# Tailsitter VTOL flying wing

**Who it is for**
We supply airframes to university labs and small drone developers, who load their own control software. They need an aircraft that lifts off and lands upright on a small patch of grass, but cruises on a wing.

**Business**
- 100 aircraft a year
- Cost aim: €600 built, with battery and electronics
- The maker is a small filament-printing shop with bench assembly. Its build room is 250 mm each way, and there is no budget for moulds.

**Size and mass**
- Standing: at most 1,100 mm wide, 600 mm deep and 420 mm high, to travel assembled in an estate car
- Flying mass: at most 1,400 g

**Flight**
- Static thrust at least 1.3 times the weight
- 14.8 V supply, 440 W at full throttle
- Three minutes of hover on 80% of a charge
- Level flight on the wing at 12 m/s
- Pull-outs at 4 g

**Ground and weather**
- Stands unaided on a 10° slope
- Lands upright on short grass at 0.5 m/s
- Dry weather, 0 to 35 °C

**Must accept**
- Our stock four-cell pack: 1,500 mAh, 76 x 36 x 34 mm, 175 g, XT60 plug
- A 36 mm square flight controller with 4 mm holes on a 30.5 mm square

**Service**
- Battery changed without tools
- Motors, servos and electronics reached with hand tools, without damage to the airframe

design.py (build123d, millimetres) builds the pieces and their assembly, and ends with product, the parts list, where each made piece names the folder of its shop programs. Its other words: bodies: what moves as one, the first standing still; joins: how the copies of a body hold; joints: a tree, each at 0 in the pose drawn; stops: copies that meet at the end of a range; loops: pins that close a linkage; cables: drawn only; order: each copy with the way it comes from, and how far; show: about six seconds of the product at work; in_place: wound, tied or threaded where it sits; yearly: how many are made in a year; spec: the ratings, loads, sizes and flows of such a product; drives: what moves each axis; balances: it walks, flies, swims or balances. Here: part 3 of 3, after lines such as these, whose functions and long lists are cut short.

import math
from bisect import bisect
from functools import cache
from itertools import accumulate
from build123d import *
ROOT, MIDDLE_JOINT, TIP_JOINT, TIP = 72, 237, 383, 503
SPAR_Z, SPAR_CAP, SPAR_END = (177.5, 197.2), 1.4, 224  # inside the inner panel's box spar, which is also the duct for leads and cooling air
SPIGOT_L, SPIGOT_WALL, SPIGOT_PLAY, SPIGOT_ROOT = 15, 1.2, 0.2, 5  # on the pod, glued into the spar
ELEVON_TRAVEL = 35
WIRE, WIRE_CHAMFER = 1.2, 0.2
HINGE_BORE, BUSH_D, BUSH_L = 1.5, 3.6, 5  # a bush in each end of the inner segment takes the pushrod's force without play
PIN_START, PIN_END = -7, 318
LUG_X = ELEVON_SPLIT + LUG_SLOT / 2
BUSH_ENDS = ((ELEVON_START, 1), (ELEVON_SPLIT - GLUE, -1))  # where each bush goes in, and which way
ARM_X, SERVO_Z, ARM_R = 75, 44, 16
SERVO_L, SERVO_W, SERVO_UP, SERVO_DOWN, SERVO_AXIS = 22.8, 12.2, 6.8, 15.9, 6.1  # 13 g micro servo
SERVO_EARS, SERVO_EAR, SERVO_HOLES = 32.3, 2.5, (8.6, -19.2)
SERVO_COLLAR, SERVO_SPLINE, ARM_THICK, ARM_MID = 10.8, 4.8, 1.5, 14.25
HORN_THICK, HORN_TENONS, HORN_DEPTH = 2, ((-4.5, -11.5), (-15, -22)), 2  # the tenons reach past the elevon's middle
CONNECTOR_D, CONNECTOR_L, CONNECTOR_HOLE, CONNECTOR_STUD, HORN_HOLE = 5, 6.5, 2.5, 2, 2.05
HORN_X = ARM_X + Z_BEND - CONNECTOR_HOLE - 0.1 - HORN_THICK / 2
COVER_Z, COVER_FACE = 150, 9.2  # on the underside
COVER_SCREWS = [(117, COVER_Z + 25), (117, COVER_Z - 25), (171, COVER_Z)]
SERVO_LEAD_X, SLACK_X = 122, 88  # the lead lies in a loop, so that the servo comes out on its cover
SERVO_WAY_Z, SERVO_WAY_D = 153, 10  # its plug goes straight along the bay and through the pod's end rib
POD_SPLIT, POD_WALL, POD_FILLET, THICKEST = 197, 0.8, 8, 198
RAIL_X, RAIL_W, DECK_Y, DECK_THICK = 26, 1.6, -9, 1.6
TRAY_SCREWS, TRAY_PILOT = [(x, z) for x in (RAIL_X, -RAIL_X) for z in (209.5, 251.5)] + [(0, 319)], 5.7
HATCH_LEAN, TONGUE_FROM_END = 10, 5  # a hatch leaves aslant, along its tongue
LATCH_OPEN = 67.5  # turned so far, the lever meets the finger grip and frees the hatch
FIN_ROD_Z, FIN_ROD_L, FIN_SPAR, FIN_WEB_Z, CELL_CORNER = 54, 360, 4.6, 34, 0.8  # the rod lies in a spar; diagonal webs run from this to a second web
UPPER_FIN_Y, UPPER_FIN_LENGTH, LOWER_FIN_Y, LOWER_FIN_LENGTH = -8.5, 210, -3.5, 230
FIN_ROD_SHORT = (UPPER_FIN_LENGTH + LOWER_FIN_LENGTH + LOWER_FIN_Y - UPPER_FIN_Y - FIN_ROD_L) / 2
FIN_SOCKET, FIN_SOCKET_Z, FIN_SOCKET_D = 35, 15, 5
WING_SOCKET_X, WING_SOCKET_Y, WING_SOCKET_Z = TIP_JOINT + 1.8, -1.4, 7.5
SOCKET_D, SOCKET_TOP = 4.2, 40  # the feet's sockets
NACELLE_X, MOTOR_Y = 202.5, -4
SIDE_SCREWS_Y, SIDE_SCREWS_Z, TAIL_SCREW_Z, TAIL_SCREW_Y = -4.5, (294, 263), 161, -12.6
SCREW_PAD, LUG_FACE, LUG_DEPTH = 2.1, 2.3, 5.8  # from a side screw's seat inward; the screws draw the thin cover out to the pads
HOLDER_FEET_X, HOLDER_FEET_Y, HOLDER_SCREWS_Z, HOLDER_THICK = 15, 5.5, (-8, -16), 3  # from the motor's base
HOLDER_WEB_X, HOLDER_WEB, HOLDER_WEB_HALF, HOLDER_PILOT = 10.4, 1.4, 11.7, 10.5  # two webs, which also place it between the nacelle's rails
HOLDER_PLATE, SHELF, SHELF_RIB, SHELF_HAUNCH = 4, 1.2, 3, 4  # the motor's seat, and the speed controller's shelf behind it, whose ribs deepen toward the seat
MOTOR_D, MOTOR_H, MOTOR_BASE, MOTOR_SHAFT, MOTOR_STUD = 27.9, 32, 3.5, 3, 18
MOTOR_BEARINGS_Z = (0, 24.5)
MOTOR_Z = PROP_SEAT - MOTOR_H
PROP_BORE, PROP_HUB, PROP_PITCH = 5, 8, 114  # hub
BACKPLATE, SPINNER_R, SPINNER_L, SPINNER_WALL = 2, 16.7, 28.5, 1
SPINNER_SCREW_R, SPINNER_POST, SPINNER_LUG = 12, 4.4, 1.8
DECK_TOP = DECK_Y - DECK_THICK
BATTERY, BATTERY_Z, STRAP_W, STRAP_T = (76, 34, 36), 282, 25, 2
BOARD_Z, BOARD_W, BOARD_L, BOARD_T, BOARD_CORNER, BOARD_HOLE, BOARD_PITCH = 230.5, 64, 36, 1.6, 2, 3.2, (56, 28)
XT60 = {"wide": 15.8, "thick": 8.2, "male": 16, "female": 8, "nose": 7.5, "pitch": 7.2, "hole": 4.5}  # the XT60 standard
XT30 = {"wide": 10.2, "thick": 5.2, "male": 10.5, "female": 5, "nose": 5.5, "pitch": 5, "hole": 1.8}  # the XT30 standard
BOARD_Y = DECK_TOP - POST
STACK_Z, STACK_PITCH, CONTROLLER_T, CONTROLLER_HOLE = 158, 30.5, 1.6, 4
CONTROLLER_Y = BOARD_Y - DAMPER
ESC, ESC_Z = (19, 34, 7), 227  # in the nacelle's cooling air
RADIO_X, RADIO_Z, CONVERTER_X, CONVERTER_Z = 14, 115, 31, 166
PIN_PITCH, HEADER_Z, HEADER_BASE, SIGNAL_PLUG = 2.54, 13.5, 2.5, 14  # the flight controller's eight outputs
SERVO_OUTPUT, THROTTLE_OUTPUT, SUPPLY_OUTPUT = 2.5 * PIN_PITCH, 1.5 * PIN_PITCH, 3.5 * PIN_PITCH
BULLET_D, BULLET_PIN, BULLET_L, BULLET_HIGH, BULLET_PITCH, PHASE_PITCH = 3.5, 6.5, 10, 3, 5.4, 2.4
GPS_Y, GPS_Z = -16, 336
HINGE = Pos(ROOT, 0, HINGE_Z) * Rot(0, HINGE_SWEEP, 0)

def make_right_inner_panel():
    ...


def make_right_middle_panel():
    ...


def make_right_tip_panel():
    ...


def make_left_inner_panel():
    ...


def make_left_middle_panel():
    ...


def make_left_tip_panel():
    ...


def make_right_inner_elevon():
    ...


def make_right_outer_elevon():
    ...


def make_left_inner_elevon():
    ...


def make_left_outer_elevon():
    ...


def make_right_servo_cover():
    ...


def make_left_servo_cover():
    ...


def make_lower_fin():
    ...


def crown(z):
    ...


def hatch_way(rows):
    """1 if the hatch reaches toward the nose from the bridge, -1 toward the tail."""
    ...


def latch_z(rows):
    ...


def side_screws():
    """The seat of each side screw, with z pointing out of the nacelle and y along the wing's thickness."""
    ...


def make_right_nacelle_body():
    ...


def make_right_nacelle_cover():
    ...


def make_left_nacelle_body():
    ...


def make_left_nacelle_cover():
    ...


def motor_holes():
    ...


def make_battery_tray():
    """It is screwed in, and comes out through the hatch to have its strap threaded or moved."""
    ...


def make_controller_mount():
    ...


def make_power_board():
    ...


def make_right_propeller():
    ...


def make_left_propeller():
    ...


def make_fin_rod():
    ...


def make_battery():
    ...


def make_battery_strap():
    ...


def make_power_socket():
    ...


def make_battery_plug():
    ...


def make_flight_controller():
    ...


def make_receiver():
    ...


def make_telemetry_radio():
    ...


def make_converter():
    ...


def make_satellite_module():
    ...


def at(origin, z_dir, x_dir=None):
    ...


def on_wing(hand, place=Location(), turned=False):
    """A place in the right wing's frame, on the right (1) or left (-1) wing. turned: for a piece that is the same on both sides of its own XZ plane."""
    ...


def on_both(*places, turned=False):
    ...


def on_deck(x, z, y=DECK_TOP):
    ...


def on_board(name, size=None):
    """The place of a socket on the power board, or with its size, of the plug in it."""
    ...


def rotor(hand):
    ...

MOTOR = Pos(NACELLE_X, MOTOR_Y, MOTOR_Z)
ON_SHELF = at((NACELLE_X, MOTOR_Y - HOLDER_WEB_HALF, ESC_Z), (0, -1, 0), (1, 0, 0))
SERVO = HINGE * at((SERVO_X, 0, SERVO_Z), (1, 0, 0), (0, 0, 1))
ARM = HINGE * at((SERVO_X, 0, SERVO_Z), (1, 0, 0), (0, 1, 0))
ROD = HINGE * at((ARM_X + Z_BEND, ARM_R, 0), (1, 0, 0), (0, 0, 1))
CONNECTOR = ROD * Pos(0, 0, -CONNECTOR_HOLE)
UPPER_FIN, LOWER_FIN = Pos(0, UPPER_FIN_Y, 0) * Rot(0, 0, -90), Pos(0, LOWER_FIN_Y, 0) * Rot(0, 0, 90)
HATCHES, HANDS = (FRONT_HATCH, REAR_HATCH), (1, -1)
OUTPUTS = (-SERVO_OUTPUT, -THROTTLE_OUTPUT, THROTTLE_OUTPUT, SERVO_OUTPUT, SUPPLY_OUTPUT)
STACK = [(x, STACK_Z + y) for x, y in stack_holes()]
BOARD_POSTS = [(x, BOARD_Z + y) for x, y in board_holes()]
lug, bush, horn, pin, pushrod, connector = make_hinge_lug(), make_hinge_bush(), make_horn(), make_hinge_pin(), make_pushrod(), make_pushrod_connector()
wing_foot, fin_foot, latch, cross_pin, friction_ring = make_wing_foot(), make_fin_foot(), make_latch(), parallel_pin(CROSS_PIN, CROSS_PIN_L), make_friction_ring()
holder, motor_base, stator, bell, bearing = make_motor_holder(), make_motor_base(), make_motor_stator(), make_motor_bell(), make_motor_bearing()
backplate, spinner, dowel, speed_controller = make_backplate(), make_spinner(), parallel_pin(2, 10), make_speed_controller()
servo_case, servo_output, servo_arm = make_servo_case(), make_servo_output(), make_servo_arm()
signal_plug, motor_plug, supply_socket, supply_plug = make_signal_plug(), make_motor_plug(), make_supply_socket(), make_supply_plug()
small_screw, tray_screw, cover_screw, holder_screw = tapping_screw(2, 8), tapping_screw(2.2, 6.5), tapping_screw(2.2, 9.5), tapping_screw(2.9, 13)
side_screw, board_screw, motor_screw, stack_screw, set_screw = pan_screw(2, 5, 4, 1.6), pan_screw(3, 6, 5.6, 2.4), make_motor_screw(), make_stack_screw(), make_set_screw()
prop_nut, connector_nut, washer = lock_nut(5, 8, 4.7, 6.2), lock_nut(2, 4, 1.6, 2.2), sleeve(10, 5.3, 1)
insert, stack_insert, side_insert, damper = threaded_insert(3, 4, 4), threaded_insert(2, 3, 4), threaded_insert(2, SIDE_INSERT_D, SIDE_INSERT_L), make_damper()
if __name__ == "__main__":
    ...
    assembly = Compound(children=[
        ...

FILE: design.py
        LOWER_FIN * make_lower_fin(),  # Lower fin-1
        UPPER_FIN * at((UPPER_FIN_LENGTH - FIN_ROD_SHORT, 0, FIN_ROD_Z), (-1, 0, 0)) * make_fin_rod(),  # Fin rod-1
        *[place * Pos(length - FIN_SOCKET, 0, 0) * fin_foot for place, length in ((UPPER_FIN, UPPER_FIN_LENGTH), (LOWER_FIN, LOWER_FIN_LENGTH))],  # Fin foot
        on_wing(1) * make_right_inner_panel(),  # Right inner panel-1
        on_wing(1) * make_right_middle_panel(),  # Right middle panel-1
        on_wing(1) * make_right_tip_panel(),  # Right tip panel-1
        on_wing(-1) * make_left_inner_panel(),  # Left inner panel-1
        on_wing(-1) * make_left_middle_panel(),  # Left middle panel-1
        on_wing(-1) * make_left_tip_panel(),  # Left tip panel-1
        *[place * wing_foot for place in on_both(Pos(WING_SOCKET_X, WING_SOCKET_Y, 0), turned=True)],  # Wing foot
        on_wing(1, HINGE) * make_right_inner_elevon(),  # Right inner elevon-1
        on_wing(1, HINGE) * make_right_outer_elevon(),  # Right outer elevon-1
        on_wing(-1, HINGE) * make_left_inner_elevon(),  # Left inner elevon-1
        on_wing(-1, HINGE) * make_left_outer_elevon(),  # Left outer elevon-1
        *[place * pin for place in on_both(HINGE, turned=True)],  # Hinge pin
        *[place * lug for place in on_both(HINGE * Pos(LUG_X, 0, 0))],  # Hinge lug
        *[place * bush for place in on_both(*[HINGE * at((min(x, x + way * BUSH_L), 0, 0), (1, 0, 0)) for x, way in BUSH_ENDS])],  # Hinge bush
        *[place * horn for place in on_both(HINGE * Pos(HORN_X, 0, 0))],  # Horn
        on_wing(1) * make_right_servo_cover(),  # Right servo cover-1
        on_wing(-1) * make_left_servo_cover(),  # Left servo cover-1
        *[place * cover_screw for place in on_both(*[at((u, COVER_FACE, z), (0, 1, 0)) for u, z in COVER_SCREWS])],  # Cover screw
        *[place * servo_case for place in on_both(SERVO, turned=True)],  # Servo case
        *[place * servo_output for place in on_both(ARM, turned=True)],  # Servo output
        *[place * servo_arm for place in on_both(ARM, turned=True)],  # Servo arm
        *[place * small_screw for place in on_both(*[SERVO * Pos(x, 0, SERVO_EAR) for x in SERVO_HOLES])],  # Servo screw
        *[place * pushrod for place in on_both(ROD, turned=True)],  # Pushrod
        *[place * connector for place in on_both(CONNECTOR, turned=True)],  # Pushrod connector
        *[place * set_screw for place in on_both(ROD * Pos(0, 0, WIRE / 2 + 3))],  # Set screw
        *[place * connector_nut for place in on_both(CONNECTOR * Pos(0, 0, -HORN_THICK - 0.2) * Rot(180, 0, 0))],  # Connector nut
        on_wing(1) * make_right_nacelle_body(),  # Right nacelle body-1
        on_wing(1) * make_right_nacelle_cover(),  # Right nacelle cover-1
        on_wing(-1) * make_left_nacelle_body(),  # Left nacelle body-1
        on_wing(-1) * make_left_nacelle_cover(),  # Left nacelle cover-1
        *[place * Pos(0, 0, -LUG_FACE) * side_insert for place in on_both(*side_screws())],  # Side insert
        *[place * side_screw for place in on_both(*side_screws())],  # Side screw
        *[place * cover_screw for place in on_both(at((NACELLE_X, TAIL_SCREW_Y, TAIL_SCREW_Z), (0, -1, 0)))],  # Tail screw
        *[place * holder for place in on_both(MOTOR)],  # Motor holder
        *[place * holder_screw for place in on_both(*[MOTOR * at((x, HOLDER_FEET_Y - HOLDER_THICK, z), (0, -1, 0)) for x in (HOLDER_FEET_X, -HOLDER_FEET_X) for z in HOLDER_SCREWS_Z])],  # Holder screw
        *[place * motor_base for place in on_both(MOTOR)],  # Motor base
        *[place * stator for place in on_both(MOTOR)],  # Motor stator
        *[rotor(hand) * Pos(0, 0, -MOTOR_H) * bell for hand in HANDS],  # Motor bell
        *[place * Pos(0, 0, z) * bearing for place in on_both(MOTOR) for z in MOTOR_BEARINGS_Z],  # Motor bearing
        *[place * at((x, y, -HOLDER_PLATE), (0, 0, -1)) * motor_screw for place in on_both(MOTOR) for x, y in motor_holes()],  # Motor screw
        *[rotor(hand) * backplate for hand in HANDS],  # Backplate
        rotor(1) * Pos(0, 0, BACKPLATE) * make_right_propeller(),  # Right propeller-1
        rotor(-1) * Pos(0, 0, BACKPLATE) * make_left_propeller(),  # Left propeller-1
        *[rotor(hand) * Pos(0, 0, BACKPLATE + PROP_HUB) * washer for hand in HANDS],  # Propeller washer
        *[rotor(hand) * Pos(0, 0, BACKPLATE + PROP_HUB + 1) * prop_nut for hand in HANDS],  # Propeller nut
        *[rotor(hand) * Pos(0, 0, BACKPLATE) * spinner for hand in HANDS],  # Spinner
        *[rotor(hand) * Pos(0, y, BACKPLATE + SPINNER_POST + SPINNER_LUG) * small_screw for hand in HANDS for y in (SPINNER_SCREW_R, -SPINNER_SCREW_R)],  # Spinner screw
        on_deck(0, 0, DECK_Y) * make_battery_tray(),  # Battery tray-1
        *[on_deck(x, z) * tray_screw for x, z in TRAY_SCREWS],  # Tray screw
        on_deck(0, BATTERY_Z) * make_battery(),  # Battery-1
        on_deck(0, BATTERY_Z) * make_battery_strap(),  # Battery strap-1
        *[on_deck(x, z, BOARD_Y) * insert for x, z in BOARD_POSTS],  # Insert
        on_deck(0, BOARD_Z, BOARD_Y) * make_power_board(),  # Power board-1
        *[on_deck(x, z, BOARD_Y - BOARD_T) * board_screw for x, z in BOARD_POSTS],  # Board screw
        on_board("battery") * make_power_socket(),  # Power socket-1
        on_board("battery", XT60) * make_battery_plug(),  # Battery plug-1
        *[on_board(side) * supply_socket for side in ("right", "left")],  # Supply socket
        *[on_board(side, XT30) * supply_plug for side in ("right", "left")],  # Supply plug
        on_deck(0, GPS_Z, GPS_Y) * make_satellite_module(),  # Satellite module-1
        on_deck(0, 0, DECK_Y) * make_controller_mount(),  # Controller mount-1
        on_deck(CONVERTER_X, CONVERTER_Z) * make_converter(),  # Converter-1
        *[on_deck(x, z, BOARD_Y) * stack_insert for x, z in STACK],  # Stack insert
        *[at((x, CONTROLLER_Y - y, z), (0, way, 0)) * damper for y, way in ((0, 1), (CONTROLLER_T, -1)) for x, z in STACK],  # Damper
        on_deck(0, STACK_Z, CONTROLLER_Y) * make_flight_controller(),  # Flight controller-1
        *[on_deck(x, z, BOARD_Y) * stack_screw for x, z in STACK],  # Stack screw
        *[on_deck(x, STACK_Z + HEADER_Z, CONTROLLER_Y - CONTROLLER_T - HEADER_BASE) * signal_plug for x in OUTPUTS],  # Signal plug
        *[place * speed_controller for place in on_both(ON_SHELF)],  # Speed controller
        *[place * at((k * BULLET_PITCH, ESC[1] / 2, BULLET_HIGH), (0, 1, 0)) * motor_plug for place in on_both(ON_SHELF) for k in (-1, 0, 1)],  # Motor plug
        on_deck(-RADIO_X, RADIO_Z) * make_receiver(),  # Receiver-1
        on_deck(RADIO_X, RADIO_Z) * make_telemetry_radio(),  # Telemetry radio-1
    ])


# The product
def spot(hand, place):
    return list(on_wing(hand, place).position)


def heading(hand, place, *way):
    """A direction of a place in the right wing's frame, on either wing."""
    return list(Vector(spot(hand, place * Pos(*way))) - Vector(spot(hand, place)))


def copies(name, hand, each=1):
    return [f"{name}-{k + 1 + each * (hand < 0)}" for k in range(each)]


def put(names, way=None, travel=20):
    return {"put": [names] if isinstance(names, str) else names, **({"from": list(way), "travel": travel} if way else {})}

def wing_entries(hand):
    """Bodies, joins, joints, drives and steps of one wing."""
    side = "right" if hand > 0 else "left"
    own = lambda name: f"{side.capitalize()} {name}-1"
    one = lambda name: copies(name, hand)[0]
    span, back, belly, top = (heading(hand, HINGE, *way) for way in ((1, 0, 0), (0, 0, -1), (0, 1, 0), (0, -1, 0)))
    inboard, up = [-v for v in span], (0, 0, 1)
    axis = [hand * v for v in span]  # a positive angle lowers the trailing edge
    travel, bushes = [-ELEVON_TRAVEL, ELEVON_TRAVEL], copies("Hinge bush", hand, 2)
    return {
        "bodies": {
            f"{side} propeller": [one("Motor bell"), one("Backplate"), own("propeller"), one("Propeller washer"), one("Propeller nut"), one("Spinner"), *copies("Spinner screw", hand, 2)],
            f"{side} elevon": [own("inner elevon"), own("outer elevon"), one("Horn"), *bushes],
            f"{side} servo arm": [one("Servo output"), one("Servo arm")],
            f"{side} pushrod": [one("Pushrod"), one("Pushrod connector"), one("Set screw"), one("Connector nut")],
        },
        "joins": [[a, b, "glue"] for a, b in (
            ("Pod front-1", own("inner panel")), ("Pod rear-1", own("inner panel")), (own("inner panel"), own("middle panel")), (own("middle panel"), own("tip panel")),
            (own("inner panel"), one("Hinge lug")), (own("inner panel"), own("nacelle body")), (own("tip panel"), one("Wing foot")), ("Pod rear-1", one("Hinge pin")),
            (own("inner elevon"), own("outer elevon")), *[(own("inner elevon"), piece) for piece in (one("Horn"), *bushes)], (one("Motor holder"), one("Speed controller")))]  # the speed controller sticks on foam tape
        + [[own("nacelle cover"), insert, "press"] for insert in copies("Side insert", hand, 4)]  # knurled and melted in
        + [["Power board-1", one("Supply socket"), "solder"]]
        + [[one("Supply socket"), one("Supply plug"), "press"], *[[one("Speed controller"), plug, "press"] for plug in copies("Motor plug", hand, 3)]],  # held by their contact springs
        "joints": [
            {"name": f"{side} propeller", "type": "hinge", "on": "frame", "moves": f"{side} propeller", "at": spot(hand, MOTOR), "axis": [0, 0, hand]},
            {"name": f"{side} elevon", "type": "hinge", "on": "frame", "moves": f"{side} elevon", "at": spot(hand, HINGE * Pos(LUG_X, 0, 0)), "axis": axis, "range": travel},
            # The arm and the pushrod have no range here: the loop gives them the elevon's
            {"name": f"{side} servo arm", "type": "hinge", "on": "frame", "moves": f"{side} servo arm", "at": spot(hand, SERVO * Pos(0, 0, SERVO_COLLAR)), "axis": axis},
            {"name": f"{side} pushrod", "type": "hinge", "on": f"{side} servo arm", "moves": f"{side} pushrod", "at": spot(hand, ARM * Pos(ARM_R, 0, ARM_MID)), "axis": axis},
        ],
        "loops": [{"between": [f"{side} pushrod", f"{side} elevon"], "at": spot(hand, HINGE * Pos(HORN_X, ARM_R, 0)), "axis": axis}],
        "drives": [  # 1000 rpm/V gives 0.0095 N m/A: 14.5 A, 12500 rpm and 9.3 N of thrust at full throttle, 19 A at most; the servo works 1:1
            {"joint": f"{side} propeller", "by": [one("Motor stator"), one("Motor bell")], "rated": 0.135, "peak": 0.18, "speed": 75000, "brake": False},
            {"joint": f"{side} elevon", "by": [one("Servo case"), one("Servo output")], "rated": 0.06, "peak": 0.18, "speed": 600, "brake": False},
        ],
        "wing": [
            {"group": f"{side} elevon", "steps": [
                put(own("inner elevon")), put(bushes[0], inboard, 8), put(bushes[1], span, 8), put(own("outer elevon"), span, 10),
                put(one("Horn"), belly, 12), put(one("Pushrod connector"), span, 10), put(one("Connector nut"), inboard, 6)]},
            {"group": f"{side} wing", "steps": [
                put(own("inner panel")), put(one("Hinge lug"), back, 25), put(own("nacelle body"), up, 100), put(own("middle panel"), span, 10)]},
            put(f"@{side} wing", span, SPIGOT_L + 5),
            # The pin is pushed home into a drop of slow glue in the pod; the tip panel's bore goes over it dry
            put(f"@{side} elevon", back, 20), put(one("Hinge pin"), span, PIN_END - PIN_START + 5), put(own("tip panel"), span, 12), put(one("Wing foot"), (0, 0, -1), SOCKET_TOP),
        ],
        "drive": [
            {"group": f"{side} servo", "steps": [
                put(own("servo cover")), put([one("Servo case"), one("Servo output"), one("Servo arm")], top, 30), put(copies("Servo screw", hand, 2), span, 10)]},
            put(f"@{side} servo", belly, 25), put(copies("Cover screw", hand, 3), belly, 12),
            {"put": [one("Pushrod")], "in_place": "threaded"},  # its Z-bend is hooked into the arm, then the raised elevon's connector slides over its other end
            put(one("Set screw"), span, 6),
            {"group": f"{side} motor", "steps": [
                put(one("Motor holder")), put([one("Motor base"), one("Motor stator"), one("Motor bell"), *copies("Motor bearing", hand, 2)], up, 10), put(copies("Motor screw", hand, 4), (0, 0, -1), 70),
                put(one("Speed controller"), top, 15), put(copies("Motor plug", hand, 3), up, BULLET_PIN + 1)]},
            put(f"@{side} motor", top, 45), put(copies("Holder screw", hand, 4), top, 25),
            # The nut is tightened while the cowl is off and a hand can hold the bell
            *[put(name, up, 25) for name in (one("Backplate"), own("propeller"), one("Propeller washer"), one("Propeller nut"), one("Spinner"), copies("Spinner screw", hand, 2))],
            {"group": f"{side} cowl", "steps": [put(own("nacelle cover")), *[put(insert, heading(hand, seat, 0, 0, 1), 8) for insert, seat in zip(copies("Side insert", hand, 4), side_screws())]]},
            put(f"@{side} cowl", top, 35),
            *[put(screw, heading(hand, seat, 0, 0, 1), 10) for screw, seat in zip(copies("Side screw", hand, 4), side_screws())], put(one("Tail screw"), top, 12),
        ],
    }


def hatch_entries(rows):
    """Bodies, joins, joints, stops and steps of one hatch and its latch."""
    way = hatch_way(rows)
    end = "front" if way > 0 else "rear"
    lid, pod, (latch, ring, pin) = f"{end.capitalize()} hatch-1", f"Pod {end}-1", (copies(name, way)[0] for name in ("Latch", "Friction ring", "Cross pin"))
    leaves = [0, -math.cos(math.radians(HATCH_LEAN)), -way * math.sin(math.radians(HATCH_LEAN))]
    stud = {"at": [0, crown(latch_z(rows)), latch_z(rows)], "axis": [0, way, 0]}
    swing = [0, LATCH_OPEN]  # locked, the cross pin meets the stop under the catch; open, the lever meets the finger grip
    return {
        "bodies": {f"{end} hatch": [lid], f"{end} latch": [latch, ring, pin]},
        "joins": [[latch, pin, "glue"]],
        "joints": [
            {"name": f"{end} hatch", "type": "slide", "on": "frame", "moves": f"{end} hatch", "at": stud["at"], "axis": leaves, "range": [0, 40], "comes_out": True, "after": {f"{end} latch": LATCH_OPEN}, "holds_by": [pin, pod]},
            {"name": f"{end} latch", "type": "hinge", "on": f"{end} hatch", "moves": f"{end} latch", **stud, "range": swing, "holds_by": [ring, lid]},
        ],
        "stops": [{"joint": f"{end} latch", "at": angle, "between": meeting} for angle, meeting in zip(swing, ([pin, pod], [latch, lid]))],
        "order": [
            {"group": f"{end} latch", "steps": [put(latch), put(ring, (0, 1, 0), 10)]},
            {"group": f"{end} hatch", "steps": [put(lid), put(f"@{end} latch", (0, -1, 0), 10), put(pin, (1, 0, 0), 8)]},
            put(f"@{end} hatch", leaves, 40),  # with its latch turned open
        ],
    }


def lead(d, colour, *corners):
    """A cable along corners that are rounded to over three diameters."""
    corners = [Vector(p) for p in corners]
    ways = [(b - a).normalized() for a, b in zip(corners, corners[1:])]
    marks = [(corners[0], ways[0])]
    for corner, before, after in zip(corners[1:], ways, ways[1:]):
        reach = 3.2 * d * math.tan(math.radians(before.get_angle(after)) / 2)
        marks += [(corner - before * reach, before), (corner + after * reach, after)]
    marks.append((corners[-1], ways[-1]))
    return {"d": d, "finish": f"{colour} plastic", "through": [["frame", list(p), list(way)] for p, way in marks]}


def flat_lead(colours, *corners):
    """Thin cores that run side by side."""
    return [lead(0.8, colour, *[Vector(p) + Vector(0.6, 0.6, 0.6) * (k - (len(colours) - 1) / 2) for p in corners]) for k, colour in enumerate(colours)]


def over_board(name, high, along=0):
    """A point so high above a socket of the power board, and so far along it."""
    return tuple((on_board(name) * Pos(along, 0, high)).position)


def poles(name, size, high):
    """Minus and plus: the colour, and the last two corners of a lead that ends in an XT plug."""
    top = size["male"] + size["female"]
    return [(colour, over_board(name, top + high, k * size["pitch"] / 2), over_board(name, top, k * size["pitch"] / 2)) for colour, k in (("black", -1), ("red", 1))]


def output(x, high):
    """The last two corners of a lead that ends in a plug on the flight controller."""
    top = CONTROLLER_Y - CONTROLLER_T - HEADER_BASE - SIGNAL_PLUG
    return (x, top - high, STACK_Z + HEADER_Z), (x, top, STACK_Z + HEADER_Z)


def wing_leads(hand):
    side = "right" if hand > 0 else "left"
    wing = lambda *p: spot(hand, Pos(*p))
    esc_y, esc_front, esc_back, duct_z = MOTOR_Y - HOLDER_WEB_HALF - BULLET_HIGH, ESC_Z + ESC[1] / 2, ESC_Z - ESC[1] / 2, sum(SPAR_Z) / 2
    down_the_duct = lambda u, y, z: [wing(u, esc_y, esc_back), wing(u, esc_y + 1.5, z), wing(u - 11, y, z), wing(ROOT - SPIGOT_ROOT - 2, y, z)]
    leads = []
    for k, colour in ((-1, "red"), (0, "yellow"), (1, "black")):  # they bow up, with slack to draw their plugs
        u, v = NACELLE_X + k * BULLET_PITCH, NACELLE_X + k * PHASE_PITCH
        leads.append(lead(2, colour, wing(u, esc_y, esc_front + BULLET_L), wing(u, esc_y, esc_front + BULLET_L + 4), wing(v, -25.5, MOTOR_Z - 3.5), wing(v, MOTOR_Y - 12.6, MOTOR_Z + 2)))
    for k, (colour, *end) in zip((1, -1), poles(side, XT30, 11)):
        z, turn = duct_z - k * hand * 1.6, POD_SPLIT + 6 - k * 1.6
        across = [(52, -10, z), (46 + k * 2.5, -33, turn - 3)] if hand > 0 else [(-52 + k * 1.6, -10, z), (-42 + k * 1.6, -31, turn), (end[0][0] - 8, end[0][1], turn)]
        leads.append(lead(2.2, colour, *down_the_duct(NACELLE_X + k * hand * 3, -3, z), *across, *end))
    leads += flat_lead(("black", "white"), *down_the_duct(NACELLE_X - 7, 2, duct_z + 5), (hand * 57, -5, duct_z + 5), (hand * 57, -40, duct_z - 3), (hand * THROTTLE_OUTPUT, -44, duct_z - 6), *output(hand * THROTTLE_OUTPUT, 5))
    leads += flat_lead(("brown", "red", "orange"), spot(hand, SERVO * Pos(SERVO_AXIS, 0, 4 - SERVO_DOWN)), wing(SERVO_LEAD_X - 1, -1, 169), wing(SLACK_X, -1, 169), wing(SLACK_X, -2, 162), wing(SERVO_LEAD_X - 10, -2, 162),
                       wing(SERVO_LEAD_X - 10, 0, SERVO_WAY_Z), wing(ROOT - 22, 0, SERVO_WAY_Z), (hand * 46, -41, SERVO_WAY_Z + 8), (hand * SERVO_OUTPUT, -43, SERVO_WAY_Z + 10), *output(hand * SERVO_OUTPUT, 5))
    return leads


def pod_leads():
    sockets, radio, converter_y = CONTROLLER_Y - CONTROLLER_T - 4.3, DECK_TOP - 5, DECK_TOP - 1.6
    serial = ("black", "red", "white", "yellow")
    leads = []
    for k, (colour, above, end) in zip((1, -1), poles("battery", XT60, 12)):  # they leave the plug's flanks free for the fingers
        above = Vector(above) + Vector(0, 2 * k, 0)
        leads.append(lead(3, colour, (-BATTERY[0] / 2, -27, BATTERY_Z + 4 * k), (-50, -27, BATTERY_Z + 4 * k), (-47, -46, BATTERY_Z - 16 + 4 * k), above + Vector(-4 - 2 * k, 0, 24), above, end))
    for k, colour in ((-1, "red"), (1, "black")):
        x = CONVERTER_X + 2 + k
        leads.append(lead(1.2, colour, over_board("converter", 6, k), over_board("converter", 12, k), (x + 4, -24, BOARD_Z - 12), (x, -20, POD_SPLIT), (x, -20, CONVERTER_Z + 9.5), (x, converter_y, CONVERTER_Z + 9.5)))
    leads += flat_lead(("black", "red"), (CONVERTER_X - 6, converter_y, CONVERTER_Z + 7), (CONVERTER_X - 6, -40, CONVERTER_Z + 7), *output(SUPPLY_OUTPUT, 5))
    leads += flat_lead(serial, over_board("controller", 4.3), over_board("controller", 9), (6, -25, BOARD_Z + 13), (6, -25, POD_SPLIT), (22, -28, STACK_Z + 12), (20, sockets - 6, STACK_Z - 10), (5, sockets - 5, STACK_Z - 8.5), (5, sockets, STACK_Z - 8.5))
    for hand in HANDS:
        leads += flat_lead(serial, (hand * (RADIO_X - 6), radio, RADIO_Z), (hand * 5.5, sockets - 5, RADIO_Z + 12), (hand * 5.5, sockets - 5, STACK_Z - 14.5), (hand * 5.5, sockets, STACK_Z - 14.5))
    leads += flat_lead((*serial, "green", "blue"), (0, GPS_Y - 2, GPS_Z - 11), (0, GPS_Y - 2, GPS_Z - 18), (40, -24, 315), (46, -36, 290), (44, -46, 215), (16, sockets - 26, 186), (14.5, sockets - 12, STACK_Z - 4), (14.5, sockets, STACK_Z - 4))
    return leads


def printed(material, finish, *names):
    return {name: {"folder": name.lower().replace(" ", "_"), "material": material, "finish": finish} for name in names}


def bought(name, material, finish, grams, **more):
    return {"bought": name, "material": material, "finish": finish, "grams": grams, **more}


def thread(d, pitch, start, end, male=False):
    return {"male": male, "d": d, "pitch": pitch, "from": list(start), "to": list(end)}


def pair(*names):
    return [f"{side} {name}" for name in names for side in ("Right", "Left")]


GREY = "#a4a6aa plastic"
MOTOR_UNIT = "brushless outrunner motor 2216, 1000 KV, 20 A, M5 shaft with serrated driver"
SERVO_UNIT = "metal-geared micro servo 13 g, 5 V, 0.18 N m"
wings, lids = [wing_entries(hand) for hand in HANDS], [hatch_entries(rows) for rows in HATCHES]
gather = lambda key, entries: [item for entry in entries for item in entry[key]]
ABOVE = (0, -1, 0)

product = {
    "name": "E-VTOL 1 tailsitter flying wing",
    "yearly": 100,
    "balances": True,  # it flies; its balance point lies at z = 205, 6% of the mean chord ahead of the neutral point (z = 193, with pod, nacelles and propellers), and a slot of the battery strap moves it by 1.4
    "pieces": {
        **printed("ASA", GREY, "Pod front", "Pod rear", "Front hatch", "Rear hatch", "Upper fin", "Lower fin", *pair("inner panel", "middle panel", "tip panel", "inner elevon", "outer elevon")),
        **printed("PETG", GREY, "Spinner", "Backplate", "Latch", "Horn", *pair("nacelle body", "nacelle cover")),
        **printed("ASA", GREY, "Motor holder"),  # keeps its strength against the warm motor
        **printed("PETG", "white plastic", "Battery tray", "Controller mount", *pair("servo cover")),
        **printed("PETG", "dark grey plastic", "Hinge lug", "Hinge bush"),
        "Wing foot": {"folder": "wing_foot", "material": "spring steel", "finish": "steel"},
        "Fin foot": {"folder": "fin_foot", "material": "spring steel", "finish": "steel"},
        "Hinge pin": {"folder": "hinge_pin", "material": "spring steel", "finish": "steel"},
        "Pushrod": {"folder": "pushrod", "material": "stainless steel 304", "finish": "stainless steel"},
        "Power board": {"folder": "power_board", "material": "FR4", "finish": "green plastic"},
        "Keel rod": bought("pultruded carbon rod 3 x 170", "carbon fibre", "black plastic", 1.9),
        "Fin rod": bought(f"pultruded carbon rod 3 x {FIN_ROD_L}", "carbon fibre", "black plastic", 3.9),
        "Motor base": bought(MOTOR_UNIT, "aluminium 7075", "black anodised", 8, threads=[thread(3, 0.5, (x, y, 0), (x, y, MOTOR_BASE)) for x, y in motor_holes()]),
        "Motor stator": bought(MOTOR_UNIT, "copper on silicon steel", "copper", 31),
        "Motor bell": bought(MOTOR_UNIT, "aluminium and steel", "grey anodised", 29, threads=[thread(PROP_BORE, 0.8, (0, 0, MOTOR_H + 8), (0, 0, MOTOR_H + MOTOR_STUD), True)]),
        "Motor bearing": bought(MOTOR_UNIT, "bearing steel", "steel", 0.4),
        "Right propeller": bought("propeller 8 x 4.5, two blades, right-hand, bore 5", "PA6-GF30", "#cfc6bb plastic", 8),
        "Left propeller": bought("propeller 8 x 4.5, two blades, left-hand, bore 5", "PA6-GF30", "#cfc6bb plastic", 8),
        "Servo case": bought(SERVO_UNIT, "pa6, glass-filled", "black plastic", 12.3),
        "Servo output": bought(SERVO_UNIT, "brass", "brass", 0.7),
        "Servo arm": bought(SERVO_UNIT, "pom", "black plastic", 0.4),
        "Pushrod connector": bought("pushrod screw connector for 1.2 wire, M2 stud", "brass", "brass", 1, threads=[thread(2, 0.4, (0, 0, -HORN_THICK), (0, 0, -5.2), True), thread(3, 0.5, (0, 0, CONNECTOR_L), (0, 0, CONNECTOR_HOLE))]),
        "Battery": bought("lithium polymer battery pack 4S 14.8 V 1500 mAh 45C, with balance lead", "lithium polymer", "#e8b820 plastic", 175),  # the balance lead is not drawn
        "Battery strap": bought("hook-and-loop strap 25 x 200", "fabric", "white fabric", 3, flexible=True),
        "Battery plug": bought("XT60 plug, female, 30 A continuous, 60 A peak", "brass in PA6", "yellow plastic", 3.5),
        "Power socket": bought("XT60 socket, male, for boards, 30 A continuous, 60 A peak", "brass in PA6", "yellow plastic", 3.5),
        "Supply socket": bought("XT30 socket, female, for boards, 15 A continuous, 30 A peak", "brass in PA6", "yellow plastic", 1),
        "Supply plug": bought("XT30 plug, male, 15 A continuous, 30 A peak", "brass in PA6", "yellow plastic", 1),
        "Motor plug": bought("bullet plug 3.5 mm, 35 A, in heat-shrink sleeve", "brass", "black plastic", 0.7),
        "Signal plug": bought("servo plug, three poles at 2.54, 3 A", "PA6", "black plastic", 0.3),
        "Speed controller": bought("brushless speed controller 20 A, 3 to 4 cells, with low-voltage cut-off", "FR4 in heat-shrink sleeve", "red plastic", 20),
        "Flight controller": bought("flight controller 36 x 36, 5 V, with gyro, accelerometer, barometer and 8 outputs", "FR4", "black plastic", 11),
        "Converter": bought("step-down converter 5 V 3 A, 7 to 26 V in", "FR4", "blue plastic", 4),
        "Receiver": bought("radio receiver 2.4 GHz with ceramic antenna, 5 V", "FR4", "white plastic", 3),
        "Telemetry radio": bought("telemetry radio 100 mW with printed antenna, 5 V", "FR4", "white plastic", 5),
        "Satellite module": bought("satellite positioning module with compass, 5 V, six poles: supply, serial and I2C", "FR4 and ceramic", "#c9b79c plastic", 9),
        "Damper": bought("vibration damper bush, bore 3, for a 4 mm hole", "silicone", "blue rubber", 0.08),
        "Friction ring": {"bought": "ORING 4x1.5"},
        "Cross pin": {"bought": "ISO2338 1.2x8"},
        "Pod dowel": {"bought": "ISO2338 2x10"},
        "Insert": {"bought": "INSERT M3x4"},
        "Stack insert": {"bought": "INSERT M2x4"},
        # Stack, board, motor, side and set screws go in with a thread locker that is safe on plastics; no join names it
        "Stack screw": bought("shoulder screw 3 x 6, M2, hexagon socket", "stainless steel", "stainless steel", 0.7, threads=[thread(2, 0.4, (0, 0, 0), (0, 0, -4), True)]),
        "Motor screw": bought("pan head screw M3 x 8 with captive washer, ISO 10644", "steel", "zinc steel", 0.95, threads=[thread(3, 0.5, (0, 0, 0), (0, 0, -7.5), True)]),
        "Board screw": {"bought": "ISO7045 M3x6"},
        "Tray screw": {"bought": "TAPPING 2.2x6.5"},
        "Holder screw": {"bought": "TAPPING 2.9x13"},
        "Side insert": {"bought": "INSERT M2x3"},
        "Side screw": {"bought": "ISO7045 M2x5"},
        "Spinner screw": {"bought": "TAPPING 2x8"},
        "Tail screw": {"bought": "TAPPING 2.2x9.5"},
        "Cover screw": {"bought": "TAPPING 2.2x9.5"},
        "Servo screw": {"bought": "TAPPING 2x8"},
        "Set screw": {"bought": "ISO4026 M3x3"},
        "Connector nut": {"bought": "ISO10511 M2"},
        "Propeller nut": {"bought": "ISO7040 M5"},
        "Propeller washer": {"bought": "ISO7089 M5"},
    },
    "bodies": {"frame": ["Pod rear-1"], **{name: members for entry in wings + lids for name, members in entry["bodies"].items()}},
    "joins": [
        *[[a, b, "glue"] for a, b in (
            ("Pod rear-1", "Pod front-1"), ("Pod rear-1", "Keel rod-1"), ("Pod front-1", "Keel rod-1"), ("Pod rear-1", "Pod dowel-1"), ("Pod rear-1", "Pod dowel-2"),
            ("Pod rear-1", "Fin rod-1"), ("Pod rear-1", "Upper fin-1"), ("Pod rear-1", "Lower fin-1"), ("Upper fin-1", "Fin rod-1"), ("Lower fin-1", "Fin rod-1"), ("Upper fin-1", "Fin foot-1"), ("Lower fin-1", "Fin foot-2"),
            ("Pod rear-1", "Controller mount-1"))],
        *[[a, b, "glue"] for a, b in (  # on foam tape, from which they peel off
            ("Pod front-1", "Satellite module-1"), ("Controller mount-1", "Converter-1"), ("Controller mount-1", "Receiver-1"), ("Controller mount-1", "Telemetry radio-1"))],
        *[[deck, insert, "press"] for deck, name in (("Battery tray-1", "Insert"), ("Controller mount-1", "Stack insert")) for insert in copies(name, 1, 4)],  # knurled and melted in
        ["Power board-1", "Power socket-1", "solder"],
        *[["Flight controller-1", f"Signal plug-{k + 1}", "press"] for k in range(len(OUTPUTS))], ["Power socket-1", "Battery plug-1", "press"],  # held by their contact springs
        ["Battery strap-1", "Battery-1", "tie"], ["Battery strap-1", "Battery tray-1", "tie"],  # drawn tight and closed by hook and loop
        *gather("joins", wings + lids),
    ],
    "joints": gather("joints", wings + lids),
    "loops": gather("loops", wings),
    "stops": gather("stops", lids),
    "drives": gather("drives", wings),
    # Battery rail, 14.8 V, 17 A in hover, 29 A at full throttle and 40 A peak: battery, 3 mm leads, XT60 pair, power board. There it splits into four branches, each with a fuse of its own:
    # 25 A, an XT30 pair and 2.2 mm leads through the wing spar to each 20 A speed controller; 2 A and a plug to the converter; 1 A to the logic regulator. So a fault in one drive leaves the controls alive.
    # The pack has no protection chip, like all flight packs: the fuses take a short circuit, and the speed controllers' cut-off and the flight controller's voltage alarm guard against deep discharge in flight.
    # Motors: three 2 mm leads each, by bullet plugs to the speed controller under the same cowl; no brake and no encoder, the controller senses the windings.
    # Servo rail, 5 V 3 A: converter to output 8 of the flight controller; each servo (0.8 A stalled, potentiometer inside) has a three-core lead to output 2 or 7.
    # Logic rail, 5 V 0.5 A: the power board's regulator, with its volt and amp signals, by a flat lead to the flight controller, which feeds the receiver and the telemetry radio by four cores (supply and serial).
    # Satellite module: six cores, for its supply, the serial pair of its receiver and the I2C pair of its compass. Flat leads end in keyed plugs, which are drawn with their sockets
    # Throttle: outputs 3 and 6, through the wing spar to the speed controllers. Stop: the radio's kill switch cuts both; the XT60 plug, pulled straight out of the front hatch, is the only hard isolation.
    "cables": [*wing_leads(1), *wing_leads(-1), *pod_leads()],
    "order": [
        put("Pod rear-1"),
        {"group": "mount", "steps": [
            put("Controller mount-1"), put(copies("Stack insert", 1, 4), ABOVE, 10), put(["Receiver-1", "Telemetry radio-1", "Converter-1"], ABOVE, 10)]},
        {"put": ["@mount"], "path": [[0, -10, 0], [0, 0, 95]]},
        put("Keel rod-1", (0, 0, 1), 80), put(["Pod dowel-1", "Pod dowel-2"], (0, 0, 1), 10),
        put("Pod front-1", (0, 0, 1), 100),
        *gather("wing", wings),
        put("Fin rod-1", ABOVE, LOWER_FIN_LENGTH + 20), put("Upper fin-1", ABOVE, UPPER_FIN_LENGTH), put("Lower fin-1", (0, 1, 0), LOWER_FIN_LENGTH), put(["Fin foot-1", "Fin foot-2"], (0, 0, -1), SOCKET_TOP),
        *gather("drive", wings),
        {"put": ["Satellite module-1"], "path": [[0, -4, 0], [0, 0, -42], [0, -55, 0]]},
        {"group": "tray", "steps": [put("Battery tray-1"), put(copies("Insert", 1, 4), ABOVE, 10)]},
        put("@tray", ABOVE, 65), put(copies("Tray screw", 1, len(TRAY_SCREWS)), ABOVE, 65),
        {"group": "board", "steps": [put("Power board-1"), put(["Power socket-1", "Supply socket-1", "Supply socket-2"], ABOVE, 5)]},
        {"put": ["@board"], "path": [[0, -12, 0], [0, 0, 6], [0, -50, 0]]}, put(copies("Board screw", 1, 4), ABOVE, 55), put(["Supply plug-1", "Supply plug-2"], ABOVE, 55),
        put(copies("Damper", 1, 4), ABOVE, 55), put("Flight controller-1", ABOVE, 55), put(copies("Damper", -1, 4), ABOVE, 50), put(copies("Stack screw", 1, 4), ABOVE, 60),
        *[put(f"Signal plug-{k + 1}", ABOVE, 50) for k in range(len(OUTPUTS))],
        {"put": ["Battery-1"], "path": [[0, -2, 0], [0, 0, -14], [0, -60, 0]]},
        {"put": ["Battery strap-1"], "in_place": "tied"},  # it is threaded through the tray on the bench, lies open, and is closed here
        put("Battery plug-1", ABOVE, 45),
        *gather("order", lids),
    ],
    "show": [
        {"move": {"right propeller": 360, "left propeller": 360}, "seconds": 1},
        {"move": {"right propeller": 1080, "left propeller": 1080, "right elevon": 30, "left elevon": 30}, "seconds": 0.8, "steady": True},
        {"move": {"right propeller": 2160, "left propeller": 2160, "right elevon": -30, "left elevon": -30}, "seconds": 1.2, "steady": True},
        {"move": {"right propeller": 3060, "left propeller": 3060, "right elevon": 30, "left elevon": -30}, "seconds": 1, "steady": True},
        {"move": {"right propeller": 3960, "left propeller": 3960, "right elevon": -30, "left elevon": 30}, "seconds": 1, "steady": True},
        {"move": {"right propeller": 5040, "left propeller": 4680, "right elevon": 0, "left elevon": 0}, "seconds": 1, "steady": True},
    ],
    "spec": {
        "size": [1000, None, 376],
        "grams": 1150,
        "volts": 14.8,
        "watts": 440,  # full throttle
    },
}
